**Kick-off: greenhouse tomato truss harvesting robot**

A group of glasshouse growers cannot find enough pickers for vine tomatoes. They want a self-driving robot that cuts whole trusses and lays them in crates. We plan 50 a year.

**Picking**
- Trusses up to 1.2 kg on stalks up to 10 mm thick, 100 an hour.
- They hang 700 to 1,300 mm above the floor, up to 600 mm to either side of the row's middle. Fruit must not drop.
- Fruit goes into the growers' crates: 400 x 300 x 115 mm, 12 kg full. Carry one in use and one spare.

**Driving**
- In the rows it runs on heating pipes, 51 mm across at 550 mm centres. They lie at floor level, and their rounded ends reach 300 mm onto a concrete path.
- The path is 2.5 m wide, and one wheel may stand 10 mm high or low.
- 0.8 m/s in mid-row, 0.6 m/s on the path. It must never run off a pipe's end.
- No more than 950 mm wide, 2.3 m long, 2.2 m high, and 400 kg with full crates.

**Duty**
- 48 V, a mean draw of 400 W, and 11 hours on one charge. It recharges without help and works 20 hours in 24.
- Warm, wet air, dripping water and plant sap: IP54.

**People**
- It must stop for a person in its way, driving forward or backward.
- If it traps someone, a colleague must be able to free them, even with the main supply dead.

**Making**
We are a machinery workshop that cuts, folds, welds and machines. Two fitters with one hoist assemble each robot. We have no stamping presses and will not commission hardened production tools.

---

## What the row and the truss demand

1. **Load cases.** I size the drives for 355 kg with full crates. That is 89 kg on average on each of four floor wheels. A hundred trusses an hour leaves 36 s each. The worst case for picking is a heavy truss at full stretch.

## Two kinds of ground

2. **Separate running gear for path and pipes.** Four 203 mm mecanum wheels, rated 150 kg each, stand outside the pipes. Four 150 mm rollers stand over them. Their treads hang 42 mm above the path and the pipes are 51 mm high, so driving on lifts the floor wheels by 9 mm. Lifting one end so far takes 16 J, and at 0.5 m/s the robot carries 44 J. Two driven wheels with castors would be simpler, but the body sweeps a 2.15 m circle, must turn twice for every row, and could not shift sideways to find the pipes.

3. **A rocker for the rear wheels.** On a rigid frame one wheel would hang free on an uneven path and mecanum drive would fail. Springs would let the arm sway. A beam that swings ±1° allows 738 × sin 1° = 13 mm across the track. When its wheels hang over the row, one can dip by 369 × sin 1° = 6.4 mm. The 9 mm of lift clears that; 6 mm would let the wheel brush the ground.

4. **One driven roller axle.** 28 N m on a 75 mm radius gives 373 N, or 1.05 m/s². From 0.5 m/s, with 0.1 s of delay, the robot stops in 50 + 119 = 169 mm. Ultrasonic detectors look for the pipe 330 mm ahead of each roller. From 1 m/s it would need 304 mm at a friction of 0.5 with half the weight on the rear rollers, and more as braking takes weight off them, which could use up the 330. So a speed monitor caps it at 0.85 m/s, and allows that only in the middle of a row of known length. It can then drive at 0.8 without tripping, and from the cap it takes 85 + 147 = 232 mm at the same grip, which uses 65 of the drive's 80 N m at peak. Each floor wheel has 30 N m, or 296 N; 1 m/s² takes 89 N from each.

## Keeping trusses in reach and the crate close

5. **Arm on a fixed pedestal.** Upper arm and forearm are 425 and 392 mm, 817 together. The shoulder lies 751 mm up. With a level tool, about 275 mm from wrist to blades, and the wrist's 100 mm offset turned the wrong way, the highest truss needs √(649² + 325²) = 726 mm. From the deck the same posture needs about 958 mm. A lift would reach too, but adds an axis that this band of heights does not need.

6. **Crate behind the arm, spare under the column.** A full crate lifts straight out and the spare slides forward. The column behind carries computer, router and cameras.

7. **Welded steel frames, aluminium covers.** The chassis is mostly 60 x 40 mm tube and the tower 40 mm square tube with 20 x 40 mm rails. The 62 kg battery lies low, 48 mm to the right of the middle, which moves the whole robot's weight 8 mm that way. On the pipes, even with empty crates, the weight resists tipping with 3,227 N × 0.266 m = 858 N m; the outstretched arm exerts about 95.

## Six joints in two sizes

8. **Hollow strain wave joints.** Planetary gears have play: 0.1° is 1.9 mm at the blades. They also leave less room for wires on the axis. The gear's rigid ring is the output, so the ratio is 101.

| Joint | Needs, estimated | Lasting / peak |
|---|---|---|
| Base | acceleration only | 108 / 150 N m |
| Shoulder | 95 N m | 108 / 150 |
| Elbow | 38 N m | 108 / 150 |
| Wrist 1 | 9 N m | 14 / 28 |
| Wrist 2 | 7 N m | 14 / 28 |
| Wrist 3 | under 2 N m | 14 / 28 |

   The shoulder's figure is 7.7 kg at 0.21 m, 3.8 at 0.65, 2.6 at 0.83, 2.2 at 0.98 and 1.2 at 1.09. The large motor's 1.5 N m gives 108 N m if the gear passes 71%. Brakes of 2 and 0.4 N m hold 202 and 40 N m at the joints. Crossed roller bearings, 110 and 70 mm across, take the tilting load; their ratings must be confirmed with the supplier.

9. **Cast housings, turned tubes.** A356 housings join barrel and branch in one piece. The 86 mm upper tube sees about 10 MPa at 150 N m, so stiffness sets its size.

## Hold first, then cut

10. **Jaws on the blades' pivot.** A cutter alone drops the truss, and a separate gripper needs another drive. Here one jaw moves with the blade and the other yields to a spring. The pads run 1 mm ahead of the edges and grip first, with 41 to 53 N. A 1.2 kg truss hanging still then needs a friction of 11.8 / 82 = 0.14; the arm's acceleration adds to that. The lead screw locks itself, so the truss stays held without current. A 10 mm stroke at 18 mm/s takes 0.56 s.

## Power, wires and wet air

11. **48 V, 120 Ah.** 5,760 Wh at 400 W is 14.4 h. A 100 Ah pack would give 12 h when new, and fall short of 11 h once it had lost 8% of its capacity. The case is 576 mm long and reaches toward the right skirt, where its handle ends 28 mm short of the sheet. Contacts at the rear charge at 85 A.

12. **Sealed boxes inside draining covers.** Sealing the whole trolley would mean long gaskets on thin sheet. Instead the trolley's and pedestal's drivers, controllers and converters sit in gasketed boxes and IP65 cases. Computer and router stand in the roofed column, behind filtered vents.

13. **Wires through the joints.** Power and CAN run in the hollow shafts. The camera's and limit sensors' leads run outside, and a spring reel keeps 560 mm of each in reserve over 50 mm radii.

14. **Rescue.** A key, while held, switches on a pack with its own cells, which feeds the arm alone. The arm can then be guided by hand and the cutter opened. Before each start, with the main switch still off, the operator holds the key: every arm joint and the cutter move a little on that pack alone, and stop when the key is let go. If one fails, the arm controller keeps the robot off. The five wheel brakes have hand levers.

**Bought:** motors, gears, brakes, encoders, bearings, mecanum wheels, battery, controllers, scanners, cameras, crates, shaft seals and O-rings.

## How each family is made

- Frames: tube sawn and drilled in jigs, plates laser cut, welded, powder coated. Rivet nuts carry the threads in thin walls.
- Covers: 2 and 3 mm 5052, laser cut and folded.
- Joint housings and elbow: sand cast, then machined; patterns suit these numbers.
- Flanges, sleeves, adapters, tubes: turned 6061, with each bearing seat cut in the same chucking as the fit that centres its piece.
- Rotor shafts: turned 42CrMo4, seats ground in one setting.
- Caps: ASA, moulded in an aluminium tool, so the walls have 0.7° of draft.
- Rollers: turned polyamide with a TPU tread moulded on.
- Blades: 420 steel, laser cut, hardened, ground. Shrouds: printed.

## Order of assembly and service

1. Weld and coat the chassis; fit rocker, axles, rollers and floor drives.
2. Fit battery, electrics boxes and harness.
3. Fit the skirts, end ones slid back; drop the deck on and draw them up to it.
4. Build the tower aside, hoist it on, bolt it from below; fit covers and column, then close the boxes and hatches.
5. Build each joint as a cartridge, then add joints and tubes from the base outward. Wire the arm, then close the caps.
6. Plug in and mount the cutter; calibrate and test the stops.

The battery slides out to the right once that skirt is off. Lids and hatches open with the tower in place.

## Check against the brief

- **1.2 kg truss, no drops:** arm torque met by estimate, 95 of 108 N m at the shoulder; the joint bearings' ratings are to be confirmed, and the grip to be tested on wet stalks with the arm at full speed.
- **10 mm stalk:** the jaws take 12 mm. Cutting to be tested: I estimate 250 N at peak, and a 12 mm stalk may take 230.
- **Picking band:** met for reach, 726 of 817 mm. Ways past posts and leaves are to be tested.
- **100 an hour:** to be tested; it depends on vision.
- **Crates:** met, one and a spare. A crate holds only nine heavy trusses, so at full rate someone must change it by hand about every five minutes. The growers must say whether they can staff that; if not, the robot needs a crate changer, which it doesn't have.
- **Pipes and path:** met for 13 mm of unevenness, where 10 is asked, and for sideways travel: the robot is 2.05 m long on a 2.5 m path, and its skirts, 157 mm up, pass over the pipe ends. On the pipes the free rocker can let one rear wheel dip by 6.4 of the 9 mm of lift. That leaves 2.6 mm, less what the treads sink under load; to be tested.
- **Speed:** met; 0.8 m/s in mid-row, under the cap of 0.85, and 0.7 on the path against the 0.6 needed. Near pipe ends it is 0.5.
- **Pipe ends:** from 0.5 m/s it stops in 169 of the 330 mm by calculation; to be tested on wet pipes. From the cap of 0.85 m/s it takes 232 mm at a friction of 0.5, and more as braking takes weight off the rear rollers; this too is to be tested on wet pipes.
- **Size:** met as drawn; 850 of 950 mm wide, about 2.05 of 2.3 m long, 1.94 of 2.2 m high on the pipes. The new scanners must look along the sides past the floor wheels, so they will stand out and may use up the 50 mm left on each side; to be checked.
- **Mass:** met by estimate, 355 of 400 kg laden. I budgeted 280 kg empty; the parts add up to about 329.
- **48 V, 400 W, 11 h:** capacity met, with 14.4 h from a new pack; worn to 80% it still gives 4,608 Wh, or 11.5 h. Mean draw to be tested.
- **20 h a day, charging without help:** to be tested. 92 Ah at 85 A takes 1.1 h, which allows about 21.8 h.
- **IP54:** to be tested. The wheel and rail drives hang in the open, so their orders must call for it; the heat in the sealed boxes is to be worked out.
- **Workshop:** no piece needs a stamping press. Patterns and the caps' tool aren't hardened, and the moulds for treads and rubber bands must not be either. Assembly by two fitters with one hoist is to be tried on the first robot.
- **Stopping for people:** missed for now. The dome scanners are small for a safety duty, look over a foot or a person lying down, and the tower hides a wedge at each side. Until a risk assessment settles this, the robot drives itself only where people are kept out. Safety-rated scanners must sit low on two opposite corners, where they see all round and catch someone lying down; their fields are to be worked out. The model below doesn't have these scanners, and they hold up its release.
- **Freeing someone:** provided; to be tested. The arm's brakes have no levers, so this relies on the rescue pack, the arm controller and the joints' boards, which are tried before each start.
- **Other trade-offs:** there is no force sensor, so collisions are read from motor currents and encoders. That is too late for the blades: the new scanners must stop the arm before anyone comes within its reach, also to change a crate. In the rows the crop blocks their view sideways, so the rows on both sides must be kept empty of people while it picks; this stays open until the growers confirm that they can do so. The outer leads limit how far the joints may turn.

design.py (build123d, millimetres) builds the pieces and their assembly, and ends with product, the parts list, where each made piece names the folder of its shop programs. Its other words: bodies: what moves as one, the first standing still; joins: how the copies of a body hold; joints: a tree, each at 0 in the pose drawn; stops: copies that meet at the end of a range; loops: pins that close a linkage; couples: gears, screws, belts and cables; rolls: how it runs on the floor; springs: their two ends; cables: drawn only; order: each copy with the way it comes from, and how far; show: about six seconds of the product at work; along: threaded on before the wire is fixed; carries: the load of its use; yearly: how many are made in a year; spec: the ratings, loads, sizes and flows of such a product; drives: what moves each axis; tools: tool points with their payload. Part 1 of 6:

FILE: design.py
"""Greenhouse truss tomato pipe-rail trolley, tower, six-axis arm and cutter."""

import math
from contextlib import contextmanager
from functools import cache
from typing import NamedTuple

from build123d import *


# ---------------------------------------------------------------- sizes: shop
SHEET, BEND_R = 2, 2  # covers: thickness and inside radius
FOLD = SHEET + BEND_R
STOUT = 3  # sheet that carries load: its thickness and inside radius
CLEAR = {2.5: 2.9, 3: 3.4, 4: 4.5, 5: 5.5, 6: 6.6, 8: 9, 10: 11, 14: 15.5}  # clearance holes
PITCH = {2.5: 0.45, 3: 0.5, 4: 0.7, 5: 0.8, 6: 1, 8: 1.25, 10: 1.5, 25: 1.5}
CLINCH_HOLE = {4: 5.4, 5: 6.4}
TAPPING_PILOT = 3.2
SLIP, BOND, PRESS = 0.05, 0.06, 0.02  # on diameter: spigots, bonded seats, press fits
LEAD_IN = 0.5
RIVET_NUT_HOLE, RIVET_NUT_CLEAR, WIDE_HOLE = 7, 14, 6.5  # for M5: rivet nuts, which carry every thread in a tube's wall; a sheet over one, which lets the setting tool's anvil through; long rows of screws
SLEEVE_D = {8: 14, 10: 16}  # welded into a tube where a bolt goes through it; the weld is dressed flush, so that head and nut seat flat
BUTTON_HOLE = 22.3  # IEC 60947-5-1 panel hole
WASHER_T = 2  # ISO 7089, M10

# ---------------------------------------------------------------- sizes: trolley
BASE_W, BASE_CORNER = 850, 25
BASE_L = 2000
SKIRT_Z, DECK_Z, LIP = 157, 336, 22
LIP_SCREW_Z, SKIRT_SCREW_Z = 323, 290
END_SCREW_X = [194 * k for k in range(-2, 3)]
DECK_PLAY = 2  # between each side lip and its skirt; the deck is held by its end lips and the tower's bolts
SKIRT_SLIDE = 3  # each end skirt stands so far back on its slots while the deck goes on, and the lip's screws then draw it forward
SKIRT_JOINT_Y = 880
END_SKIRT_SCREW_Y = [-945, -900]
SIDE_SKIRT_SCREW_Y = [340 * (k - 2.5) for k in range(6)]
SKIRT_SCREW_Y = [end * y for end in (-1, 1) for y in END_SKIRT_SCREW_Y] + SIDE_SKIRT_SCREW_Y
SKIRT_FACE_X, SKIRT_FACE_Y = BASE_W / 2 - SHEET - DECK_PLAY, BASE_L / 2 - SHEET
PANEL_X, PANEL_W, PANEL_Z0, PANEL_Z1 = 300, 160, 175, 313
SWITCH_AT, SWITCH_PITCH, SWITCH_BODY = (-345, 264), (53, 53), 46
DISPLAY_AT, DISPLAY_PITCH, DISPLAY_BODY = (325, 281), (97, 40), (80, 32)
KEY_AT, KEY_PITCH = (246, 282), 33
LAMP_X, LAMP_Z, LAMP_D, LAMP_PITCH = 293, 204, 8, 0.75
STRIP_W, STRIP_H, STRIP_Z = 400, 18, 268
TYPE_PLATE = (180, 84)
CHARGER_Z, CHARGER_PITCH = 205, 130
STOP_X, STOP_Y = 305, -885  # the rear end has the same two buttons and the same scanner
SCANNER_Y, SCANNER_D, SCANNER_H = -982, 52, 54
SCANNER_SCREWS, SCANNER_LEAD = [(-14, 10), (14, 10)], (0, 12)
HARNESS_AT, HARNESS_D = (0, -370), 70  # way from the trolley into the pedestal

FRAME_TUBE = (40, 60, 3)  # chassis
BOX_TUBE = (*FRAME_TUBE[:2], 2)  # the four outer cross tubes carry less
FRAME_TOP = DECK_Z - SHEET
FRAME_Z = FRAME_TOP - FRAME_TUBE[1] / 2
FRAME_UNDER = FRAME_TOP - FRAME_TUBE[1]
FRAME_X = SKIRT_FACE_X - SHEET - FRAME_TUBE[0] / 2
LONG_TUBE_L, CROSS_TUBE_L = 1936, 2 * FRAME_X - FRAME_TUBE[0]
CROSS_Y = (240, 505, 665, 925)
HANGER_T = 6

PIPE_D, PIPE_GAUGE = 51, 550  # heating pipes that the rollers run on; they lie 300 onto the path, and both drives run together until the last wheels have left it
RAIL_LIFT = 9  # the rollers climb the pipes' rounded ends by so much, and lift the floor wheels clear
ROLLER_D, TREAD_X, ROLLER_X1, TREAD_T = 150, 246, 348, 6
ROLLER_FLANGE_D, ROLLER_CONE, ROLLER_LAND = 178, 20, 3  # the cone leads a roller back from 45 aside
ROLLER_X0 = TREAD_X - ROLLER_CONE - ROLLER_LAND
AXLE_D, AXLE_Y, AXLE_Z = 25, 615, PIPE_D + ROLLER_D / 2 - RAIL_LIFT
AXLE_L, AXLE_THREAD = 2 * ROLLER_X1 - 1, 24
KEY_W, KEY_H, KEY_L, KEY_SEAT, KEY_SLOT = 8, 7, 56, 4, 7.97  # DIN 6885 A 8 x 7 x 56 in a P9 slot
ROLLER_KEY_X = (ROLLER_X0 + ROLLER_X1) / 2
BEARING_BOLTS, BEARING_HOLE, BEARING_FLANGE_T, INSERT_L, INSERT_SCREW_Z = 99, 16, 13, 36, 31.5  # UCFL205 flange bearing, for M14
AXLE_HANGER_X = ROLLER_X0 - INSERT_L
GEARBOX_X, GEARBOX_W, GEARBOX_H, HUB_SCREW_Z = 95, 70, 104, -42  # rail drive
TORQUE_SCREWS = [(CROSS_Y[1] - AXLE_Y, z) for z in (-32, 32)]
WHEEL_D, WHEEL_W, WHEEL_X, WHEEL_ROLLERS = 203, 78, 369, 10  # mecanum wheels
WHEEL_Y = (CROSS_Y[0] + CROSS_Y[1]) / 2
WHEEL_HANGER_X, WHEEL_PLATE_T, WHEEL_SHAFT_D, WHEEL_MOTOR_D, WHEEL_MOTOR_L, WHEEL_PILOT, WHEEL_PCD = 314, 10, 20, 80, 230, 40, 64
TIE_TUBE, TIE_Z = (40, 40, 2), 170  # it takes the front wheels' side thrust off their hangers
ROCKER_Z, ROCKER_SWING = 200, 1  # the rear wheels share a rocker, so that all four carry with one of them 13 high or low; hung over the row, one dips by 6.4 of the rail lift
PIVOT_SPAN = CROSS_Y[1] - CROSS_Y[0] - FRAME_TUBE[0] - 2 * HANGER_T  # between the rocker's two plates
PIVOT_SHAFT_L = PIVOT_SPAN - 2
BATTERY, BATTERY_SCREWS, BATTERY_SOCKET_X = (576, 420, 165), (400, 340), 254
BATTERY_X = 48  # the case's middle: it reaches further to the right than to the left, where the cables pass
TRAY_X, TRAY_T, TRAY_Z, TRAY_SCREW_X = (-250, 376), 3, 100, (-150, 0, 150, 300)  # to the right the tray runs on to the skirt
TRAY_WINDOWS, BATTERY_STOP = [(-215, 102), (142, 340)], (-195, 0)  # a screw under the pack meets the first window's end while the pack's middle is still 40 inside the tray
DETECTOR, DETECTOR_Y, DETECTOR_PITCH = (40, 40, 65), 945, 24  # one looks down on the pipe 330 ahead of each roller, from behind the skirt
DETECTOR_Z = SKIRT_Z + 3
DETECTOR_SCREW_Z, DETECTOR_LEAD_Z = DETECTOR_Z + 20, DETECTOR_Z + 52
BOX, BOX_Z, BOX_RIM = (440, 216, 150), 165, 22  # electrics boxes
BOX_Y, BOX_SCREW_X, EAR_W = (CROSS_Y[2] + CROSS_Y[3]) / 2, 146, 24
EAR_REACH = CROSS_Y[3] - BOX_Y - BOX[1] / 2  # from a box's wall to the screw under the cross tube
LID, LID_SHIFT, HANDLE_PITCH = (BOX[0], 190), 13, 100  # the lid lies toward the trolley's end, under the hatch
LID_SCREWS = [(i * (LID[0] - BOX_RIM) / 2, j * (LID[1] - BOX_RIM) / 2) for i in (-1, 0, 1) for j in (-1, 1)]
STANDOFF_D, STANDOFF_L, GASKET_T = 7.1, 10, 10  # the lid seats on the standoffs and squeezes the foam to 7
ENTRY_Z, ENTRY_T, ENTRY_WAYS, ENTRY_PITCH, ENTRY_SCREW_X = 238, 10, 10, 16, 96
RETURN = (8, -13)  # x and z from a power lead to its return, and from an entry plate's first row to its second
ENTRY_MIDDLE = (RETURN[0] / 2, RETURN[1] / 2)
ENTRY_X = [ENTRY_PITCH * (k - (ENTRY_WAYS - 1) / 2) for k in range(ENTRY_WAYS)]
MOTOR_CABLE_D, CHARGE_Z = 12, 262
LANES = {"battery": (-294, ENTRY_Z, 10), "bus": (-272, 266, 7), "rear stops": (-306, 266, 5), "rear scanner": (-306, 254, 5),
         "left wheel": (-294, 205, MOTOR_CABLE_D), "right wheel": (-294, 186, MOTOR_CABLE_D), "24 V": (-294, 170, 5), "safe bus": (-266, 174, 4), "CAN": (-294, 160, 3)}  # x, z, diameter
COMB_X, COMB_Z, COMB_T, COMB_SCREW_X = (-312, -256), (150, 316), 5, (-300, -272)  # all cables pass the battery on the left, so that it slides out to the right
LEAD_COMB_Z = (236, COMB_Z[1])  # three short combs carry the charge leads over the rear roller
HATCH_Y, HATCH_WAY, HATCH_SINK = -810, (450, 196), 9.36  # the deck's opening over a box
HATCH_PLUGS = [(side * 165, HATCH_Y - 15) for side in (-1, 1)]  # finger holes to lift it by
HATCH_SCREWS = [(x, HATCH_Y + y) for x in (-245, 245) for y in (-75, 75)]
UNIT_PITCH, UNIT_X = 70, [-160, -96, -32, 32, 96, 160, -196]  # each unit stands on two screws; the last is a narrow one beside the first

# ---------------------------------------------------------------- sizes: tower
MODULE_W, MODULE_Y0, MODULE_T = 532, -950, 3
PEDESTAL_W, PEDESTAL_Y0, PEDESTAL_CORNER = 486, -700, 20
PEDESTAL_Y1 = 440
HATCH_END = PEDESTAL_Y0 - 3
FOOT_SIDE, FOOT_T = 44, 12
PLINTH_Z = DECK_Z + MODULE_T + FOOT_T
COVER_Z, TOP_Z = 392, 587
POST_TUBE, RAIL_TUBE = (40, 40, 2), (20, 40, 2)
SILL_TUBE = POST_TUBE
POST_X, POST_Y, POST_TOP = 206, -670, 1825
POST_FACE = POST_TUBE[0] / math.sqrt(2)  # along x or y from a post's axis to its slanted faces
RAIL_Y = PEDESTAL_Y0 + SHEET + RAIL_TUBE[0] / 2
RAIL_HALF = POST_X - POST_FACE + POST_Y - RAIL_Y
TOP_RAIL_Z, SIDE_RAIL_Z, SIDE_RAIL_X = 1796, 1720, 192
SIDE_RAIL_Y0 = POST_Y + POST_FACE + SIDE_RAIL_X - POST_X
SILL_X = PEDESTAL_W / 2 - SHEET - SILL_TUBE[0] / 2
SILL_Y0 = POST_Y + POST_FACE + POST_X - SILL_X
LOW_SILL_Z, HIGH_SILL_Z = PLINTH_Z + SILL_TUBE[1] / 2, TOP_Z - SHEET - SILL_TUBE[1] / 2
BRACE_L, LEG_L = 2 * SILL_X - SILL_TUBE[0], HIGH_SILL_Z - LOW_SILL_Z - SILL_TUBE[1]
TOWER_BOLT_Y = (-CROSS_Y[1], CROSS_Y[0])
ARM_Y, ARM_Z = -475, TOP_Z + 1
ARM_PLATE, ARM_PLATE_T, ARM_PLATE_BOLTS, ARM_PLATE_SINK, ARM_DOWEL_DEPTH = 200, 20, 160, 9, 14
BASE_GLAND_D, BASE_GLAND_THREAD = 25, 10  # EN 60423, M25 x 1.5: the gland and an O-ring under the foot close the arm from below
FOOT_SEAL_R, FOOT_SEAL_CORD, FOOT_GROOVE_W, FOOT_GROOVE_DEPTH = 56, 2, 2.5, 1.6  # squeezed by a fifth
LEG_Y = (ARM_Y - ARM_PLATE_BOLTS / 2, ARM_Y + ARM_PLATE_BOLTS / 2, PEDESTAL_Y1 - SILL_TUBE[0] / 2)
COVER_JOINT_Y, SILL_SCREW_Y, LEG_SCREW_Z, BRACE_SCREW_X = -530, (-620, -480, -40, 400), 430, 150
SHELF, SHELF_T, SHELF_Y = (460, 160), 3, -100  # the pedestal is open below and drains like the chassis, so all that stands in it is sealed
SHELF_TOP = LOW_SILL_Z + SILL_TUBE[1] / 2 + SHELF_T
CONTROLLER, CONTROLLER_SCREW_X, RESCUE_PACK, RESCUE_X, SOCKET_L = (300, 140, 110), 100, (56, 140, 110), 188, 8
CONTROLLER_SOCKETS = {"arm": (4, 84, 26, -1), "48 V": (-18, 50, 26, -1), "logic": (14, 56, 14, -1), "post camera": (-120, 56, 14, -1), "aerial": (-135, 81, 10, -1), "rescue": (115, 56, 16, -1), "charge": (115, 81, 14, -1),
                      "stop": (-100, 56, 14, 1), "CAN": (-80, 56, 14, 1), "Ethernet": (-40, 56, 16, 1)}  # x, height, diameter, front or back
RESCUE_SOCKETS = {"rescue": (0, 56, 16, -1), "charge": (0, 81, 14, -1), "key": (0, 26, 14, -1)}
ANGLED_GLANDS, ANGLED_GLAND = {1: (-45, 84), -1: (-45, 64)}, (16, 22, 14)  # y and height of those for the arm's two outer leads, on the controller's left side
PLUG_X, PLUG_HOLE = -170, 12
STUB_AT = (-600, 500)  # y and z of the stub aerial
ARM_LEAD_AT, EYE_HOLE, EYE_RIM = (-172, -350), 40, 3  # the arm's two outer leads run through an eye in the pedestal's top
EYE_WAY, EYE_DEPTH = 14, 28  # its throat
REEL_X, REEL_Z, REEL_D, REEL_PITCH, PULLEY_Y = ARM_LEAD_AT[0], 480, 70, 40, 260  # a spring reel keeps 560 of each in reserve
PULLEY_R, PULLEY_W, PULLEY_HUB_D = 50, 16, 22  # the reel's pulley, and the guide pulley under the eye: ten diameters of the thicker lead
GUIDE_PULLEY_Y, PULLEY_HANGER_X = ARM_LEAD_AT[1] + PULLEY_R, SILL_TUBE[0] / 2 - SILL_X
PULLEY_HUB_L = REEL_X + PULLEY_W / 2 + 2 - PULLEY_HANGER_X - STOUT
MARKER, MARKER_Z = 180, 488
CRATE, CRATE_Y0, CRATE_PITCH = (400, 300, 115), -205, 302  # Euro crate, 400 x 300, open to the arm all over; a spare one waits under the column
CRATE_LIP, CRATE_STOP_FOOT = 10, 22
GUIDE_X, GUIDE_H, GUIDE_Y = 203, 125, (-165, 70)
GUIDE_FLARE = (11, 26)  # out to the tunnel's wall, and along
GUIDE_SCREWS, CRATE_STOP_X = [(225, -150), (225, 55)], 120
COLUMN_W, COLUMN_Y0, COLUMN_TOP, COLUMN_FLANGE, ROOF_LIP = 430, 100, 1935, 30, 52
COLUMN_Y = (COLUMN_Y0 + PEDESTAL_Y1) / 2
ROOF_GASKET_W, ROOF_GASKET_T = 14, 3  # the roof squeezes it to 2
TUNNEL_Z, PANEL_TOP = 724, COLUMN_TOP - FOLD
COLUMN_SCREW_X, TAB_PITCH, TAB_T = 200, 72, 3
FRONT_SCREW_Z = [834 + 131 * k for k in range(7)] + [1850]
TAB_SCREW_Z = [SIDE_RAIL_Z - TAB_PITCH / 2, SIDE_RAIL_Z + TAB_PITCH / 2]
BACK_SCREW_Z = [950 + 300 * k for k in range(4)]
COLUMN_FEET = [(230, COLUMN_Y + y) for y in (-140, 0, 140)]
COLUMN_SIDE_Y, CEILING_SCREW_Z, ROOF_SCREW_Z = (COLUMN_Y - 110, COLUMN_Y + 110), 742, 1905
RISERS, RISER_D, RISER_Z, GLAND_D = [(231, COLUMN_Y + y) for y in (50, 80)], 10, 800, 14  # cable ways past the crate
VENT_W, FILTER_T, VENTS = 350, 5, [(1814, 1828), (1872, 1882)]
DOME_AT, DOME_D, SPY_AT, LEDGE_AT, LEDGE_L = (-135, 1850), 110, (163, 1185), (-80, 1718), 180
FRONT_LEAD_AT = (-172, 735)
DUCT, DUCT_X, DUCT_TOP = (16, 500, 10), 10, 1710
TOP_LEADS_AT = [(-165, 1750), (165, 1750)]
COMPUTER_Z, ROUTER_Z, BACK_PITCH = 1200, 1640, 220
BACK_BUTTON_X, BACK_STOP_Z, RESET_Z, AERIAL_Z = -160, 1480, 1570, 1650
LOW_BOX, LOW_BOX_Z, LOW_BOX_LEAD_X = (400, 170, 60), 825, (165, 135, 105)
STOP_LEAD_AT = (BACK_BUTTON_X, BACK_STOP_Z - 70)
POST_LEAD_D = 6
CLAMP_X, CLAMP_SCREWS, LAMP_Y, SCREEN_MOUNT_Z = 4, [(0, -8), (0, 8)], -600, 1745
CAMERA = Pos(-130, -752, 1678) * Rot(22, 0, 0) * Rot(0, -17, 0)
CAMERA_BODY, CAMERA_STUD, CAMERA_LAMP = (124, 85, 54), (14, 14), (-24, 6)
SCREEN = Pos(-198, -820, 1688) * Rot(0, -33, 0)
SCREEN_BODY = (44, 26, 56)


# ---------------------------------------------------------------- sizes: arm
class Collar(NamedTuple):
    """A link's end: it takes a spigot, clocked by a dowel and held by radial countersunk screws under a rubber band."""

    d: float
    bore: float
    depth: float
    way: float  # bore behind the shoulder
    band: float
    screw: float
    screw_l: float
    screws: int
    screw_at: float  # from the end face
    dowel: tuple  # diameter and length


class Drive(NamedTuple):
    """One size of joint. Its axis is z, the output looks down, the branch along +x."""

    name: str
    collar: Collar
    d: float
    wall: float
    face: float  # z of the housing's output face
    reach: float  # x of the branch's end
    rim: float  # z at which the slanted rim and the cap's top cross the axis
    top: float
    top_slope: float
    cap_wall: float
    cap_r: float
    cap_screw: float
    lug_r: float
    # What follows is inside
    gear_d: float
    gear_h: float
    gear_pcd: float
    gear_screws: int
    spline_screws: int
    gear_screw: float
    gear_screw_l: float
    spline_d: float
    spline_h: float
    spline_pcd: float
    spline_screw_l: float
    flex_d: float
    ring_d: float
    ring_h: float
    sleeve_d: float
    stator_d: float
    stator_h: float
    rotor_d: float
    rotor_bore: float
    bearing: tuple  # bore, outside, width, inner ring's outside
    shaft_bore: float
    wave_press: float
    seal: tuple  # shaft, outside, width
    tube_bearing: tuple  # as the rotor's
    tube_bore: float
    brake_d: float
    post_pcd: float
    lead_way: tuple  # the sleeve's hole that the stator's plug passes: radius and diameter
    board_d: float
    terminal_r: float
    lug_l: float
    socket_r: float
    phase_d: float

    @property
    def tube_d(self):
        return self.tube_bearing[0]

    @property
    def gear_top(self):
        return self.face + 1 + self.gear_screw + self.gear_h

    @property
    def seat(self):
        return self.gear_top + ADAPTER_T + SLEEVE_FLANGE_T

    @property
    def stator_z(self):
        return self.seat + 6

    @property
    def rear_bearing_z(self):
        return self.stator_z + self.stator_h + 5

    @property
    def end(self):
        return self.rear_bearing_z + self.bearing[2] + 4.5

    @property
    def shaft_top(self):
        return self.end + BRAKE_H + SEAM + ENCODER_T

    @property
    def board_z(self):
        return self.end + BRAKE_EAR_T + POST_L


LARGE_COLLAR = Collar(d=112, bore=96, depth=11, way=86, band=11, screw=4, screw_l=16, screws=8, screw_at=6, dowel=(4, 10))
MIDDLE_COLLAR = Collar(d=92, bore=78, depth=11, way=70, band=11, screw=4, screw_l=16, screws=8, screw_at=6, dowel=(4, 10))
SMALL_COLLAR = Collar(d=72, bore=60, depth=8, way=52, band=7.5, screw=2.5, screw_l=12, screws=8, screw_at=4.2, dowel=(3, 6))
LARGE = Drive("Large", LARGE_COLLAR, d=118, wall=5, face=-63, reach=74.5, rim=34, top=61, top_slope=9, cap_wall=2.5, cap_r=8, cap_screw=3, lug_r=48.5,
              gear_d=110, gear_h=30, gear_pcd=102, gear_screws=12, spline_screws=16, gear_screw=4, gear_screw_l=50, spline_d=85, spline_h=9, spline_pcd=77, spline_screw_l=25, flex_d=61,
              ring_d=88, ring_h=14, sleeve_d=82, stator_d=76, stator_h=20, rotor_d=52, rotor_bore=30, bearing=(25, 37, 7, 28.8), shaft_bore=18, wave_press=0.04,
              seal=(22, 28, 4), tube_bearing=(15, 21, 4, 17), tube_bore=13, brake_d=54, post_pcd=62, lead_way=(28.5, 15), board_d=82, terminal_r=28, lug_l=14, socket_r=31, phase_d=1.8)
SMALL = Drive("Small", SMALL_COLLAR, d=77, wall=3.5, face=-51, reach=48.5, rim=23, top=48, top_slope=7, cap_wall=2, cap_r=7, cap_screw=2.5, lug_r=31,
              gear_d=70, gear_h=20.5, gear_pcd=64, gear_screws=8, spline_screws=8, gear_screw=3, gear_screw_l=35, spline_d=50, spline_h=6, spline_pcd=44, spline_screw_l=16, flex_d=35,
              ring_d=56, ring_h=8, sleeve_d=54, stator_d=50, stator_h=14, rotor_d=32, rotor_bore=20, bearing=(17, 26, 5, 19.9), shaft_bore=12, wave_press=0.03,
              seal=(15, 21, 3), tube_bearing=(10, 15, 4, 11.4), tube_bore=8, brake_d=33, post_pcd=40, lead_way=(19.2, 7.5), board_d=53, terminal_r=15.5, lug_l=8.5, socket_r=21.6, phase_d=1.2)
WRIST_STRETCH = 26  # the first wrist housing has a longer barrel
SEAM, BAND_T, BLEND_R, RIM_SLOPE, SINK = 0.5, 2.5, 6, 25, 0.3
CAP_GAP, CAP_GASKET_T = 1, 1.5  # the foam is squeezed by a third when the cap's bosses seat
BAND_GRIP, BAND_END = 1, SEAM + 0.2  # a band is stretched on by so much, and covers the seam
LAND, LAND_L, LIP_GRIP = 1, 3, 0.5  # at a seam that turns, the band's greased lip runs on a land of the housing, so far outside the collar, and grips it so much once fitted
DOWEL_OUT, TUBE_PIN = 2.4, (4, 8)  # a spigot's dowel stands out so far; the cross pin that clocks a tube's end
BEARING_FIT, BEARING_SLIP, PRELOAD_GAP = 0.01, 0.03, 1  # k5 on the rotor shaft; the outer rings slide in, and a spring pushes the rear one
LUG_ANGLES, LUG_THREAD, CAP_SCREW_L, CAP_FLOOR, CAP_DRAFT = (90, 180, 270), 10, 10, 3, 0.7
ADAPTER_T, SLEEVE_FLANGE_T, HAT_T, BRAKE_H, BRAKE_EAR_T, POST_L, ENCODER_T, BOARD_T = 4, 3, 2, 11, 3, 16, 2.5, 1.6
GEAR_RATIO, POST_START, STATOR_LEAD_ANGLE, ENCODER_HEAD_ANGLE, BRAKE_LEAD_ANGLE, CAN_IN_ANGLE = 100, 60, 240, 180, 145, 135
TERMINAL_ANGLE, TERMINAL_H, FUSED_AT, SMALL_LUG_L = 27, 7, (19, 90), 8.5  # plus and minus lie to either side of the branch; radius and angle of the wrists' terminal
BOARD_TURN = STATOR_LEAD_ANGLE - 270  # the board lies with its motor socket over the stator's lead
LEAD_BEND = 3.1  # the bend radius of the arm's cables, in diameters
FOOT_D, FOOT_H, FOOT_PCD, FOOT_HOLE, FOOT_SEAT_Z, FOOT_POCKET_D, FOOT_DOWEL, FOOT_DOWEL_DEPTH, FOOT_SLOT = 151, 99.5, 132, 8.5, 22, 17, 8, 10, 2
UPPER_ARM, FOREARM = 425, 392
UPPER_TUBE, FORE_TUBE, TUBE_LAP = (86, 80), (75, 70), 25  # outside, inside
TUBE_SKIM, END_THREAD = 1, 15  # what boring takes out of a tube's ends; depth of a spigot's threads
UPPER_CONE, FORE_CONE, FORE_TIP = 30, 13, 18
ELBOW_OFFSET, ELBOW_REACH = 131, 71
ELBOW_TOP = ELBOW_OFFSET + LARGE.face - SEAM
UPPER_TUBE_L = UPPER_ARM - 2 * (LARGE.reach + UPPER_CONE)
FORE_TUBE_L = FOREARM - ELBOW_REACH - FORE_CONE - FORE_TIP - SMALL.reach
FLANGE_D, FLANGE_PCD, FLANGE_RECESS, FLANGE_DOWEL, FLANGE_L = 63, 50, 31.5, 6, 48.5  # ISO 9409-1-50-4-M6
FLANGE_THREAD, FLANGE_PIN_DEPTH, FLANGE_WEB, TOOL_SOCKET_D = 16, 8, (6, 14), 16
TOOL_PLUG_D, TOOL_PLUG_THREAD, TOOL_PLUG_L, SOCKET_HEAD = 12, 7, 8, 2  # IEC 61076-2-101, M12 x 1, keyed
POSE = {"base": 28, "shoulder": -39, "elbow": 98, "wrist 1": 44, "wrist 2": 162, "wrist 3": 0}  # from upright and straight

# ---------------------------------------------------------------- sizes: cutter (x out of the flange, y up, z across)
BODY_L, BODY_BORE, TOOL_WAY = 78, 38, 22
PLATE_T, PLATE_W, PLATE_Y = 10, 62, (-32, 43)
PLATE_X = BODY_L + PLATE_T
MOTOR_SCREW_SINK, FRAME_SCREW_SINK, FRAME_THREAD, SHROUD_THREAD, SENSOR_LEAD_D = 3.5, 4.5, 14, 9, 4.5
CUTTER_MOTOR_D, CUTTER_MOTOR_L, CUTTER_MOTOR_PILOT, CUTTER_MOTOR_PCD = 36, 60, 16, 26
SPINDLE_D, SPINDLE_LEAD, SPINDLE_END = 8, 2, 119  # Tr 8 x 2
NUT_X, NUT_PIN_Y, NUT_TRAVEL = 102, -10, 10  # where the link is pinned to the nut
NUT_L, NUT_B, NUT_W, NUT_CENTRE, SLIDE_PLAY = 20, 22, 13, (-3, -4), 0.1  # the nut runs in a greased channel that takes the link's offset
BLADE_SHEET, BLADE_T, LINK_T = 5, 4.9, 2.5  # the blades' shear faces are ground
BLADE_Z, FRAME_Z1 = NUT_W / 2 - 2 * BLADE_T, -NUT_W / 2 - SLIDE_PLAY
FRAME_Z0, FRAME_SCREW_Y, SEAT_HALF, CHANNEL_END = FRAME_Z1 - 8, 22, 19.5, 125
PIVOT_AT, JAW_SLOPE, BLADE_L, BLADE_W, BLADE_LAP, EDGE_FROM, BEVEL = (138, 10), -45, 75, 20, 1, 26, 35
PIVOT_D, PIVOT_L, WASHER_GAP, TAIL_AT, LINK_W = 6, 25, 0.7, (134, -14), 11
PIN_D, PIN_L, PIN_THREAD, PIN_THREAD_L = 6, 3, 5, 4.5  # the link's two shoulder screws
BUSH_D, BUSH_SEAT_D, HUB_Z = 10, 8, (13, 19)  # the sprung jaw swings on a bush above the blades
PIVOT_SINK = PIVOT_L - HUB_Z[1] + BLADE_Z
LINK_L = math.dist((NUT_X, NUT_PIN_Y), TAIL_AT)
JAW_FROM, JAW_Z, JAW_SCREW_X = 32, (9, 29), (42, 66)
JAW_SCREW_Y, JAW_FLOOR, JAW_STEP, JAW_RELIEF = 14, 4, 12.5, 30
PAD_T, PAD_L, PAD_PITCH, PAD_TOOTH = 4, 39, 3, 1  # a stalk lies in a groove of each pad
GRIP_Y, JAW_LEAD = -2, 4  # where the shut pads meet, and the degrees that the sprung jaw follows as they open: each pad runs 1 ahead of its blade's edge and grips before the cut
JAW_GIVE, REST_PIN, REST_PIN_X = 14, (4, 20), 36  # one jaw gives way to stalks of up to 12 mm
SPRING_AT, SPRING_D, SPRING_WIRE, SPRING_COILS, SPRING_FREE = (-16, 21), 13, 1.8, 18, 76  # 88 to 117 N: it clamps the stalk with 41 to 53 N, and takes 2.9 of the drive's 11 N m
SPRING_L, GUIDE_PIN_D, LONG_PIN_L, SHORT_PIN_L, SHORT_PIN_OUT, SHORT_PIN_HOLE = PIVOT_AT[0] - PLATE_X, 8, 45, 16, 8.2, 8.5  # its two guide pins meet at the end of the jaw's swing
BLADE_SCREWS, BLADE_SINK = [(-9, -7), (14, -12)], 9.36  # from the pivot, along and across the blade
SHROUD = [(BODY_L, -35), (122, -35), (140, -25), (156, 3), (102, 56), (BODY_L, 47)]
SHROUD_WALL, SHROUD_SCREW_Y = 3, (-26, 26)
SENSORS, SENSOR_PITCH, SENSOR_SLOPE = [(117.5, 17), (133.5, 0)], 12, 42  # open: over the blade's flag; shut: over its tail
SENSOR_L, SENSOR_NOSE, SENSOR_GAP = 7.5, (-5, 0), 1.5
EYE, EYE_SCREW_Y, EYE_KNEE, EYE_SLOPE, EYE_ARM, EYE_PITCH = (42, 42, 23), 38, 66, 45, 50, 20  # wrist camera and its bracket


# ---------------------------------------------------------------- features that many pieces share
def polar(r, angle):
    return r * math.cos(math.radians(angle)), r * math.sin(math.radians(angle))


def circle_of(pcd, count, start=0):
    return [polar(pcd / 2, start + 360 * k / count) for k in range(count)]


def corners(size, centre=(0, 0)):
    return [(centre[0] + i * size[0] / 2, centre[1] + j * size[1] / 2) for i in (-1, 1) for j in (-1, 1)]


def pair(at, pitch):
    return [(at[0] - pitch / 2, at[1]), (at[0] + pitch / 2, at[1])]


def both_sides(points):
    return [(side * x, y) for side in (-1, 1) for x, y in points]


def mirrored(points):
    return [(-x, y) for x, y in points]


def chamfered(profile):
    """The points of a profile; a third number on a point is a chamfer there."""
    points = []
    for before, here, after in zip(profile[-1:] + profile[:-1], profile, profile[1:] + profile[:1]):
        if len(here) == 2:
            points.append(here)
            continue
        for other in (before, after):
            share = here[2] / math.dist(here[:2], other[:2])
            points.append((here[0] + share * (other[0] - here[0]), here[1] + share * (other[1] - here[1])))
    return points


def turn(profile, at=(Location(),), mode=Mode.ADD):
    """Revolves a profile of (radius, z) about the z axis of each place."""
    with BuildSketch(Plane.XZ) as section:
        Polygon(*chamfered(profile), align=None)
    solid = revolve(section.sketch, Axis.Z, mode=Mode.PRIVATE)
    add([place * solid for place in at], mode=mode)


def ring(outside, inside, z0, z1, edge=0.3):
    turn([(inside / 2, z0, edge), (outside / 2, z0, edge), (outside / 2, z1, edge), (inside / 2, z1, edge)])


def pins(d, points, z0, z1, plane=Plane.XY, mode=Mode.ADD):
    with BuildSketch(plane.offset(z0)) as circles:
        with Locations(*points):
            Circle(d / 2)
    extrude(circles.sketch, z1 - z0, dir=plane.z_dir, mode=mode)


def holes(d, points, z0, z1, plane=Plane.XY):
    pins(d, points, z0, z1, plane, Mode.SUBTRACT)


def countersinks(d, hole, at):
    turn([(0, 0), (d / 2, 0), (hole / 2, (hole - d) / 2), (0, (hole - d) / 2)], at, Mode.SUBTRACT)


def slab(points, z0, z1, plane=Plane.XY, mode=Mode.ADD):
    """Extrudes an outline; a third number on a point is a corner radius."""
    with BuildSketch(plane.offset(z0)) as outline:
        Polygon(*[p[:2] for p in points], align=None)
        for x, y, r in (p for p in points if len(p) == 3 and p[2]):
            fillet(outline.vertices().sort_by_distance((x, y, 0))[0], r)
    extrude(outline.sketch, z1 - z0, dir=plane.z_dir, mode=mode)


def block(size, z0, z1, centre=(0, 0), r=0, plane=Plane.XY, mode=Mode.ADD):
    a, b, c, d = corners(size, centre)
    slab([(*p, r) for p in (a, c, d, b)], z0, z1, plane, mode)


def rod(d, a, b):
    axis = Vector(b) - Vector(a)
    pins(d, [(0, 0)], 0, axis.length, Plane(a, z_dir=axis))


def ball(d, centre):
    with Locations(centre):
        Sphere(d / 2, rotation=(20, 30, 0))


def socket(across, z0, z1):
    with BuildSketch(Plane.XY.offset(z0)) as hexagon:
        RegularPolygon(across / 2, 6, major_radius=False)
    extrude(hexagon.sketch, z1 - z0, mode=Mode.SUBTRACT)


def strip(path, z0, z1, plane=Plane.XY, t=SHEET, r=BEND_R):
    """Bent sheet. The path is one of its faces, and the metal lies on the path's left."""
    ways = [(Vector(b) - Vector(a)).normalized() for a, b in zip(path, path[1:])]
    near, far = [], []
    for point, come, go in zip(path, ways[:1] + ways, ways + ways[-1:]):
        across = Vector(0, 0, 1).cross(come + go) * (t / (1 + come.dot(go)))
        bend = come.cross(go).Z
        radii = (0, 0) if abs(bend) < 1e-6 else (r + t, r) if bend > 0 else (r, r + t)
        near.append((*point, radii[0]))
        far.append((point[0] + across.X, point[1] + across.Y, radii[1]))
    slab(near + far[::-1], z0, z1, plane)


def flange(start, end, outward, toward, height, t=SHEET, r=BEND_R):
    """Folds a flange off the edge from start to end, which lies on the sheet's outer face."""
    plane = Plane(start, x_dir=outward, z_dir=Vector(outward).cross(Vector(toward)))
    lap = r + t
    strip([(-lap, 0), (r + t, 0), (r + t, height)], 0, (Vector(end) - Vector(start)).dot(plane.z_dir), plane, t, r)


def tube(section, x0, x1, mitres=(0, 0)):
    """Hollow section along x; a mitre of 1 or -1 leans that end 45 degrees in plan."""
    w, h, wall = section
    with BuildSketch(Plane.YZ.offset(x0 - w)) as profile:
        RectangleRounded(w, h, 2 * wall)
        RectangleRounded(w - 2 * wall, h - 2 * wall, wall, mode=Mode.SUBTRACT)
    extrude(profile.sketch, x1 - x0 + 2 * w)
    slab([(x0 - mitres[0] * w, -w), (x1 - mitres[1] * w, -w), (x1 + mitres[1] * w, w), (x0 + mitres[0] * w, w)], -h, h, mode=Mode.INTERSECT)


def cut_corners(w, y0, y1, front, back):
    """A plan outline with its corners cut back, counter-clockwise."""
    return chamfered([(-w / 2, y0, front), (w / 2, y0, front), *[(x, y1, back)[: 3 if back else 2] for x in (w / 2, -w / 2)]])


FRONT = Plane.XZ  # sketches in (x, z); its heights run toward -y
SIDE = Plane.YZ  # sketches in (y, z); its heights run toward +x
CENTRE = [(0, 0)]


# ---------------------------------------------------------------- arm: links
def radial_places(c, radius):
    """The places of a collar's screws at a radius, z outward. The collar's end face is z = 0."""
    return [Rot(0, 0, 360 * (k + 0.5) / c.screws) * Pos(radius, 0, -c.screw_at) * Rot(0, 90, 0) for k in range(c.screws)]


def cut_collar(c, at):
    """Bore, band seat and countersunk holes of a collar whose end face lies at a place."""
    turn([(0, 0), (c.bore / 2 + LEAD_IN, 0), (c.bore / 2, -LEAD_IN), (c.bore / 2, -c.depth), (0, -c.depth)], [at], Mode.SUBTRACT)
    turn([(c.d / 2, 0), (c.d / 2 + 8, 0), (c.d / 2 + 8, -c.band), (c.d / 2, -c.band)], [at], Mode.SUBTRACT)
    head, hole, wall = 1.12 * c.screw, CLEAR[c.screw] / 2, (c.d - c.bore) / 2
    turn([(0, 3), (head + 3, 3), (hole, hole - head), (hole, -wall - 1), (0, -wall - 1)], [at * p for p in radial_places(c, c.d / 2 - SINK)], Mode.SUBTRACT)
    x0, x1, width, depth = dowel_slot(c)
    with BuildSketch(Plane(at)) as slot:
        SlotCenterPoint(((x0 + x1) / 2, 0), (x1, 0), width)
    extrude(slot.sketch, -depth, mode=Mode.SUBTRACT)


def dowel_slot(c):
    """The slot in a collar's bore: its two centres, width and depth."""
    return c.bore / 2 - c.dowel[0], c.bore / 2 + DOWEL_OUT, c.dowel[0] + SLIP, c.screw_at + c.dowel[0] / 2 + SEAM


def dowel_place(c):
    """Where the dowel enters a spigot, z outward."""
    return Pos(c.bore / 2, 0, -c.screw_at) * Rot(0, 90, 0)


def dowel_depth(c):
    return c.dowel[1] - 2


def tap_spigot(c, at, depth):
    """The radial threads and the dowel's hole of a spigot that sits in a collar whose end face lies at a place."""
    turn([(0, 1), (c.screw / 2, 1), (c.screw / 2, -depth), (0, -depth)], [at * p for p in radial_places(c, c.bore / 2)], Mode.SUBTRACT)
    holes(c.dowel[0], CENTRE, -dowel_depth(c), 1, Plane(at * dowel_place(c)))


def branch(s):
    return Pos(s.reach, 0, 0) * Rot(0, 90, 0)


def rim_plane(s):
    return Plane(Pos(0, 0, s.rim) * Rot(0, -RIM_SLOPE, 0))


def top_place(s):
    return Pos(0, 0, s.top) * Rot(0, -s.top_slope, 0)


def lugs(s):
    """Where the cap's screws stand: x, y and the top of each lug, just under the rim."""
    return [(x, y, round(s.rim + x * math.tan(math.radians(RIM_SLOPE)) - 5)) for x, y in (polar(s.lug_r, a) for a in LUG_ANGLES)]


@cache
def housing_skin(s, stretch):
    """Barrel and branch, blended."""
    with BuildPart() as skin:
        with Locations((0, 0, s.face - stretch)):
            Cylinder(s.d / 2, s.top + 20 - s.face + stretch, rotation=(0, 0, 180), align=(Align.CENTER, Align.CENTER, Align.MIN))
        pins(s.collar.d, CENTRE, 0, s.reach, Plane((0, 0, 0), x_dir=(0, 0, -1), z_dir=(1, 0, 0)))
        fillet(skin.edges().filter_by(GeomType.BSPLINE), BLEND_R)
    return skin.part


@cache
def housing_room(s, stretch):
    """What the core leaves hollow: motor room, branch and cable way, round the gear's ring and the cap's lugs."""
    c, ring_top = s.collar, s.seat - stretch + s.ring_h
    with BuildPart() as room:
        pins(c.d - 2 * s.wall - 2, CENTRE, 0, s.reach - c.depth - s.wall, SIDE)
        pins(c.way, CENTRE, 0, s.reach, SIDE)
        holes(s.d, CENTRE, -s.d, ring_top)
        with BuildPart() as barrel:
            pins(s.d - 2 * s.wall, CENTRE, ring_top, s.top + 20)
            fillet(barrel.edges().sort_by(Axis.Z)[0], 2)
        width = 2 * s.cap_screw + 2.5
        for angle, (_, _, top) in zip(LUG_ANGLES, lugs(s)):
            root = s.lug_r - width / 2 + 1
            slab([(root, -width / 2, width / 3), (s.d, -width), (s.d, width), (root, width / 2, width / 3)], ring_top, top, Plane(Rot(0, 0, angle)), Mode.SUBTRACT)
    return room.part


@cache
def make_housing(s, stretch=0):
    face, seat = s.face - stretch, s.seat - stretch
    with BuildPart() as housing:
        add(housing_skin(s, stretch))
        split(bisect_by=rim_plane(s), keep=Keep.BOTTOM)
        add(housing_room(s, stretch), mode=Mode.SUBTRACT)
        # Gear seat and the ring that it is screwed to
        turn([(0, face), (s.gear_d / 2 + LEAD_IN, face), (s.gear_d / 2, face + LEAD_IN), (s.gear_d / 2, seat), (s.ring_d / 2, seat), (s.ring_d / 2, seat + s.ring_h), (0, seat + s.ring_h)], mode=Mode.SUBTRACT)
        holes(s.gear_screw, gear_holes(s), seat, seat + gear_thread(s))
        land = s.collar.d / 2 + LAND
        turn([(land, face), (land + 8, face), (land + 8, face + LAND_L), (land, face + LAND_L)], mode=Mode.SUBTRACT)
        cut_collar(s.collar, branch(s))
        for x, y, top in lugs(s):
            holes(s.cap_screw, [(x, y)], top - LUG_THREAD, top)
    return housing.part


def gear_holes(s):
    return circle_of(s.gear_pcd, s.gear_screws, 180 / s.gear_screws)


def gear_thread(s):
    return s.ring_h + 4


def spline_holes(s):
    return circle_of(s.spline_pcd, s.spline_screws, 180 / s.collar.screws + 180 / s.spline_screws)  # clear of the radial screws


@cache
def cap_dome(s, inset):
    """The cap's outside, or with an inset its inside. It has the barrel's size at the rim's lowest point."""
    low, lean = s.rim - s.d / 2 * math.tan(math.radians(RIM_SLOPE)), math.tan(math.radians(CAP_DRAFT))
    with BuildPart() as dome:
        turn([(0, -20), *[(s.d / 2 - inset - lean * (z - low), z) for z in (-20, s.top + 20)], (0, s.top + 20)], [Rot(0, 0, 180)])
        split(bisect_by=Plane(top_place(s)).offset(-inset), keep=Keep.BOTTOM)
        fillet(dome.faces().sort_by(Axis.Z)[-1].edges(), s.cap_r - inset)
    return dome.part


@cache
def cap_bosses(s):
    r, lean = s.cap_screw + 1.2, math.tan(math.radians(CAP_DRAFT))
    with BuildPart() as bosses:
        for x, y, z in lugs(s):
            turn([(0, z), (r, z), (r + lean * (s.top + 20 - z), s.top + 20), (0, s.top + 20)], [Pos(x, y)])
        split(bisect_by=Plane(top_place(s)).offset(0.5 - s.cap_wall), keep=Keep.BOTTOM)
    return bosses.part


@cache
def cap_pins(s, heads):
    """The room for the screws' heads, or for their shanks."""
    lean = math.tan(math.radians(CAP_DRAFT))
    with BuildPart() as room:
        for x, y, z in lugs(s):
            floor = z + CAP_FLOOR
            if heads:
                turn([(0, floor), (s.cap_screw, floor), (s.cap_screw + lean * (s.top + 20 - floor), s.top + 20), (0, s.top + 20)], [Pos(x, y)])
            else:
                pins(CLEAR[s.cap_screw], [(x, y)], z, floor)
    return room.part


@cache
def make_cap(s):
    with BuildPart() as cap:
        add(cap_dome(s, 0))
        add(cap_dome(s, s.cap_wall), mode=Mode.SUBTRACT)
        split(bisect_by=rim_plane(s).offset(CAP_GAP), keep=Keep.TOP)
        add(cap_bosses(s))
        add([cap_pins(s, True), cap_pins(s, False)], mode=Mode.SUBTRACT)
    return cap.part


@cache
def make_cap_gasket(s):
    stretch = 1 / math.cos(math.radians(RIM_SLOPE))
    with BuildPart() as gasket:
        with BuildSketch():
            Ellipse(s.d / 2 * stretch, s.d / 2)
            Ellipse((s.d / 2 - s.wall + 0.3) * stretch, s.d / 2 - s.wall + 0.3, mode=Mode.SUBTRACT)
        extrude(amount=CAP_GASKET_T)
    return gasket.part


@cache
def make_band(c):
    with BuildPart() as band:
        pins(c.d + 2 * BAND_T, CENTRE, -c.band, BAND_END)
        holes(c.d - BAND_GRIP, CENTRE, -c.band, BAND_END)
    return band.part


def lip_band_profile(c):
    """As moulded. Stretching the band onto its collar takes the lip out with it, so the lip is smaller by that too."""
    inside, outside, tip, top = (c.d - BAND_GRIP) / 2, c.d / 2 + BAND_T, (c.d - BAND_GRIP) / 2 + LAND - LIP_GRIP, SEAM + LAND_L - 0.6
    return [(inside, -c.band), (outside, -c.band), (outside, top), (tip, top), (tip, top - 0.7), (outside - 1, top - 1.7), (outside - 1, SEAM), (inside, 0)]


@cache
def make_lip_band(c):
    with BuildPart() as band:
        turn(lip_band_profile(c))
    return band.part


def foot_profile():
    c, hollow = LARGE_COLLAR, 52
    return [(hollow, 0, LEAD_IN), (FOOT_D / 2, 0, LEAD_IN), (FOOT_D / 2, 14), *collar_profile(c, FOOT_H, c.d / 2 + 2), (c.way / 2, FOOT_H - 18), (hollow, FOOT_H - 32)]


def collar_profile(c, end, outside):
    return [(outside, end - c.band - (outside - c.d / 2)), (c.d / 2, end - c.band), (c.d / 2, end), (c.bore / 2, end, LEAD_IN), (c.bore / 2, end - c.depth), (c.way / 2, end - c.depth)]


FOOT_BOLTS, FOOT_DOWELS = circle_of(FOOT_PCD, 4, 45), circle_of(FOOT_PCD, 2)


@cache
def make_arm_foot():
    with BuildPart() as foot:
        turn(foot_profile())
        cut_collar(LARGE_COLLAR, Pos(0, 0, FOOT_H))
        holes(FOOT_POCKET_D, FOOT_BOLTS, FOOT_SEAT_Z, FOOT_H)
        holes(FOOT_HOLE, FOOT_BOLTS, 0, FOOT_SEAT_Z)
        holes(FOOT_DOWEL, FOOT_DOWELS[:1], 0, FOOT_DOWEL_DEPTH)
        with BuildSketch():
            with Locations(FOOT_DOWELS[1]):
                SlotCenterToCenter(FOOT_SLOT, FOOT_DOWEL + SLIP)
        extrude(amount=FOOT_DOWEL_DEPTH, mode=Mode.SUBTRACT)
    return foot.part


ELBOW_BRANCH = Pos(ELBOW_REACH, 0, 0) * Rot(0, 90, 0)


@cache
def elbow_bend(radii):
    """A quarter bend through five circles, from the elbow joint's collar to the forearm's."""
    x, z = ELBOW_REACH - MIDDLE_COLLAR.band, ELBOW_TOP - LARGE_COLLAR.band
    with BuildPart() as bend:
        for k, r in enumerate(radii):
            angle = 90 * k / (len(radii) - 1)
            back, down = polar(x + (z - x) * angle / 90, angle)
            with BuildSketch(Plane(Pos(x - back, 0, z - down) * Rot(0, -angle, 0))):
                Circle(r)
        loft()
    return bend.part


ELBOW_SKIN, ELBOW_ROOM = (57.5, 56.5, 54, 50.5, 47.5), (LARGE_COLLAR.way / 2, 49, 48.5, 44, MIDDLE_COLLAR.way / 2)


@cache
def make_elbow():
    with BuildPart() as elbow:
        add(elbow_bend(ELBOW_SKIN))
        pins(LARGE_COLLAR.d, CENTRE, ELBOW_TOP - LARGE_COLLAR.band, ELBOW_TOP)
        pins(MIDDLE_COLLAR.d, CENTRE, ELBOW_REACH - MIDDLE_COLLAR.band, ELBOW_REACH, SIDE)
        add(elbow_bend(ELBOW_ROOM), mode=Mode.SUBTRACT)
        cut_collar(LARGE_COLLAR, Pos(0, 0, ELBOW_TOP))
        cut_collar(MIDDLE_COLLAR, ELBOW_BRANCH)
    return elbow.part


def tube_end_profile(c, tube_size, cone):
    """A spigot for the collar, a cone down to the tube, and a lap that is bonded into the tube."""
    outside, inside = tube_size
    bore, spigot, lap = min(c.bore / 2 - 12, inside / 2 - 3), (c.bore - SLIP) / 2, (inside - BOND) / 2
    rim = [(c.d / 2, 0, SINK), (c.d / 2, cone / 4)] if c.d > outside else [(outside / 2, 0, SINK)]
    return [(bore, SEAM - c.depth, LEAD_IN), (spigot, SEAM - c.depth, LEAD_IN), (spigot, 0), *rim, (outside / 2, cone), (lap, cone), (lap, cone + TUBE_LAP, LEAD_IN), (bore, cone + TUBE_LAP, LEAD_IN)]


TUBE_ENDS = {"Upper arm end": (LARGE_COLLAR, UPPER_TUBE, UPPER_CONE), "Forearm root": (MIDDLE_COLLAR, FORE_TUBE, FORE_CONE), "Forearm tip": (SMALL_COLLAR, FORE_TUBE, FORE_TIP)}


def cross_pin(z, radius, turned=0):
    return Rot(0, 0, turned) * Pos(radius, 0, z) * Rot(0, 90, 0)


@cache
def make_tube_end(c, tube_size, cone):
    with BuildPart() as end:
        turn(tube_end_profile(c, tube_size, cone))
        tap_spigot(c, Location(), END_THREAD)
        holes(TUBE_PIN[0] - PRESS, [(0, cone + TUBE_LAP / 2)], 0, c.d, SIDE)
    return end.part


def arm_tube_profile(tube_size, length):
    outside, inside = tube_size
    seat, raw, lap = inside / 2, (inside - TUBE_SKIM) / 2, TUBE_LAP + 1
    return [(seat, 0, LEAD_IN), (outside / 2, 0), (outside / 2, length), (seat, length, LEAD_IN), (seat, length - lap), (raw, length - lap - 1), (raw, lap + 1), (seat, lap)]


def tube_pins(tube_size, length):
    """The upper arm's two housings look the same way, the forearm's opposite ways."""
    return [cross_pin(TUBE_LAP / 2, tube_size[0] / 2), cross_pin(length - TUBE_LAP / 2, tube_size[0] / 2, 180 * (tube_size == FORE_TUBE))]


@cache
def make_arm_tube(tube_size, length):
    with BuildPart() as arm_tube:
        turn(arm_tube_profile(tube_size, length))
        for place in tube_pins(tube_size, length):
            holes(TUBE_PIN[0], CENTRE, -TUBE_PIN[1], 1, Plane(place))
    return arm_tube.part

def tool_flange_profile():
    c, body, way, (z0, z1) = SMALL_COLLAR, 37.5, TOOL_SOCKET_D / 2 + 0.1, FLANGE_WEB
    collar = collar_profile(c, FLANGE_L, body)[:-1]
    return [(FLANGE_RECESS / 2, 0, LEAD_IN), (FLANGE_D / 2, 0, LEAD_IN), (FLANGE_D / 2, 7), (body, 7, 2), *collar, (19, FLANGE_L - c.depth), (19, z1), (way, z1), (way, z0), (FLANGE_RECESS / 2, z0)]


FLANGE_SCREWS, FLANGE_PIN = circle_of(FLANGE_PCD, 4), circle_of(FLANGE_PCD, 1, 45)


@cache
def make_tool_flange():
    with BuildPart() as tool_flange:
        turn(tool_flange_profile())
        cut_collar(SMALL_COLLAR, Pos(0, 0, FLANGE_L))
        holes(6, FLANGE_SCREWS, 0, FLANGE_THREAD)
        holes(FLANGE_DOWEL, FLANGE_PIN, 0, FLANGE_PIN_DEPTH)
    return tool_flange.part


@cache
def make_tool_socket():
    floor = TOOL_PLUG_THREAD + 2 - SOCKET_HEAD
    with BuildPart() as tool_socket:
        turn([(0, floor), (TOOL_PLUG_D / 2, floor), (TOOL_PLUG_D / 2, -SOCKET_HEAD, LEAD_IN), (10, -SOCKET_HEAD), (10, 0), (TOOL_SOCKET_D / 2, 0), (TOOL_SOCKET_D / 2, 15, LEAD_IN), (0, 15)])
    return tool_socket.part


@cache
def make_tool_plug():
    """On the cutter motor's pigtail, so that it turns to the socket's key. Its coupling screw is drawn as one with it"""
    with BuildPart() as plug:
        turn([*shank(TOOL_PLUG_D, TOOL_PLUG_THREAD), (TOOL_PLUG_D / 2, 0), (7.5, 0), (7.5, TOOL_PLUG_L, 1), (0, TOOL_PLUG_L)])
    return plug.part


@cache
def make_socket_nut():
    with BuildPart() as nut:
        hexagon(19, 0, 3)
        holes(TOOL_SOCKET_D, CENTRE, 0, 3)
    return nut.part


# ---------------------------------------------------------------- arm: the inside of a joint
def output_flange_profile(s):
    c, z0, pad, (_, seal, seal_w) = s.collar, s.face - SEAM - s.collar.depth, s.face + 1, s.seal
    bore, pilot, relief = s.tube_d / 2, (s.spline_d + SLIP) / 2, s.flex_d / 2 + 1.5
    return [(bore, z0, LEAD_IN), ((c.bore - SLIP) / 2, z0, LEAD_IN), ((c.bore - SLIP) / 2, s.face, SINK), (pilot + 3, s.face), (pilot + 3, pad + 2), (pilot, pad + 2, SINK), (pilot, pad), (relief, pad), (relief, s.face),
            (seal / 2, s.face, SINK), (seal / 2, s.face - seal_w), (bore, s.face - seal_w, 0.2)]


def spline_screw_z(s):
    return s.face - SEAM - s.collar.depth + s.gear_screw + 0.5


def output_thread(c):
    return c.screw_l - (c.d - c.bore) / 2 + 3.5


@cache
def make_output_flange(s):
    c = s.collar
    with BuildPart() as output:
        turn(output_flange_profile(s))
        holes(CLEAR[s.gear_screw], spline_holes(s), s.face - 20, s.face + 1)
        holes(2 * s.gear_screw, spline_holes(s), s.face - 20, spline_screw_z(s))
        tap_spigot(c, Pos(0, 0, s.face - SEAM), output_thread(c))
    return output.part


def wire_tube_span(s):
    return s.face - SEAM - s.collar.depth, s.board_z - 1.5


def wire_tube_profile(s):
    """Pressed into the output flange up to a shoulder; its free end runs in a bearing, just under the encoder's ring."""
    (z0, z1), bore, middle = wire_tube_span(s), s.tube_bore / 2, s.tube_d / 2 + 0.5
    foot, head, low, high = (s.tube_d + 2 * PRESS) / 2, (s.tube_d - PRESS) / 2, s.face - s.seal[2], s.shaft_top - s.tube_bearing[2] - SEAM
    return [(bore, z0, SINK), (foot, z0, SINK), (foot, low), (middle, low), (middle, high), (head, high), (head, z1, SINK), (bore, z1, SINK)]


@cache
def make_wire_tube(s):
    with BuildPart() as wire_tube:
        turn(wire_tube_profile(s))
    return wire_tube.part


@cache
def make_shaft_seal(s):
    """It keeps the gear's grease out of the hollow shaft, and so off brake and encoders."""
    shaft, outside, width = s.seal
    with BuildPart() as seal:
        turn([(shaft / 2 + 0.6, 0), (outside / 2, 0, SINK), (outside / 2, width), (outside / 2 - 1, width), (outside / 2 - 1, 1), (shaft / 2 + 1.2, 1), (shaft / 2 + 0.8, width - 0.3), (shaft / 2 - 0.3, width - 1), (shaft / 2 + 0.4, width - 2)])
    return seal.part


ORING_CORD, ORING_GROOVE_W, ORING_GROOVE_DEPTH = 1.5, 2, 1.2


def adapter_profile(s):
    _, outside, _, inner_ring = s.bearing
    z0, z1, top, lip = s.gear_top, s.gear_top + ADAPTER_T, s.seat + 3, (outside + inner_ring) / 4
    rim, spigot, seat = (s.gear_d - SLIP) / 2, s.stator_d / 2, (outside + BEARING_SLIP) / 2
    return [(lip, z0 - 2), (outside / 2 + 3, z0 - 2, SINK), (outside / 2 + 3, z0), (rim, z0, SINK), (rim, z1, SINK), (spigot, z1), (spigot, top, LEAD_IN), (seat, top, LEAD_IN), (seat, z0), (lip, z0)]


def adapter_groove(s):
    """Root diameter and the two flanks."""
    return s.stator_d - 2 * ORING_GROOVE_DEPTH, s.seat - ORING_GROOVE_W / 2, s.seat + ORING_GROOVE_W / 2


@cache
def make_adapter(s):
    root, z0, z1 = adapter_groove(s)
    with BuildPart() as adapter:
        turn(adapter_profile(s))
        turn([(root / 2, z0), (s.gear_d, z0), (s.gear_d, z1), (root / 2, z1)], mode=Mode.SUBTRACT)
        holes(CLEAR[s.gear_screw], gear_holes(s), s.gear_top, s.seat)
    return adapter.part


def sleeve_profile(s):
    _, outside, width, inner_ring = s.bearing
    z0, bore, stator_top, lip = s.seat - SLEEVE_FLANGE_T, (s.stator_d + BOND) / 2, s.stator_z + s.stator_h, (outside + inner_ring) / 4
    rim, room, floor, seat = (s.gear_d - SLIP) / 2, s.stator_d / 2 - 2, s.rear_bearing_z + width + PRELOAD_GAP, (outside + BEARING_SLIP) / 2
    return [(bore, z0, LEAD_IN), (rim, z0, SINK), (rim, s.seat, LEAD_IN), (s.sleeve_d / 2, s.seat), (s.sleeve_d / 2, s.end, LEAD_IN), (lip, s.end), (lip, floor), (seat, floor), (seat, s.rear_bearing_z, LEAD_IN), (room, s.rear_bearing_z), (room, stator_top), (bore, stator_top)]


def posts(s):
    return circle_of(s.post_pcd, 3, POST_START)


def stator_lead(s):
    return polar(s.lead_way[0], STATOR_LEAD_ANGLE)


@cache
def make_motor_sleeve(s):
    with BuildPart() as sleeve:
        turn(sleeve_profile(s))
        holes(CLEAR[s.gear_screw], gear_holes(s), s.gear_top, s.seat)
        holes(3, posts(s), s.rear_bearing_z, s.end)
        holes(s.lead_way[1], [stator_lead(s)], s.rear_bearing_z, s.end)
    return sleeve.part


def rotor_seats(s):
    """The ground seats of the lip seal, the wave generator and the two bearings: diameter, from, to."""
    bore, _, width, _ = s.bearing
    z0, wave_top = s.face + 2, s.face + 2 + s.spline_h
    return ((s.seal[0], s.face - s.seal[2] + SEAM, z0), (bore - 1 + s.wave_press, z0, wave_top),
            (bore + BEARING_FIT, wave_top, s.gear_top + width), (bore + BEARING_FIT, s.rear_bearing_z, s.rear_bearing_z + width))
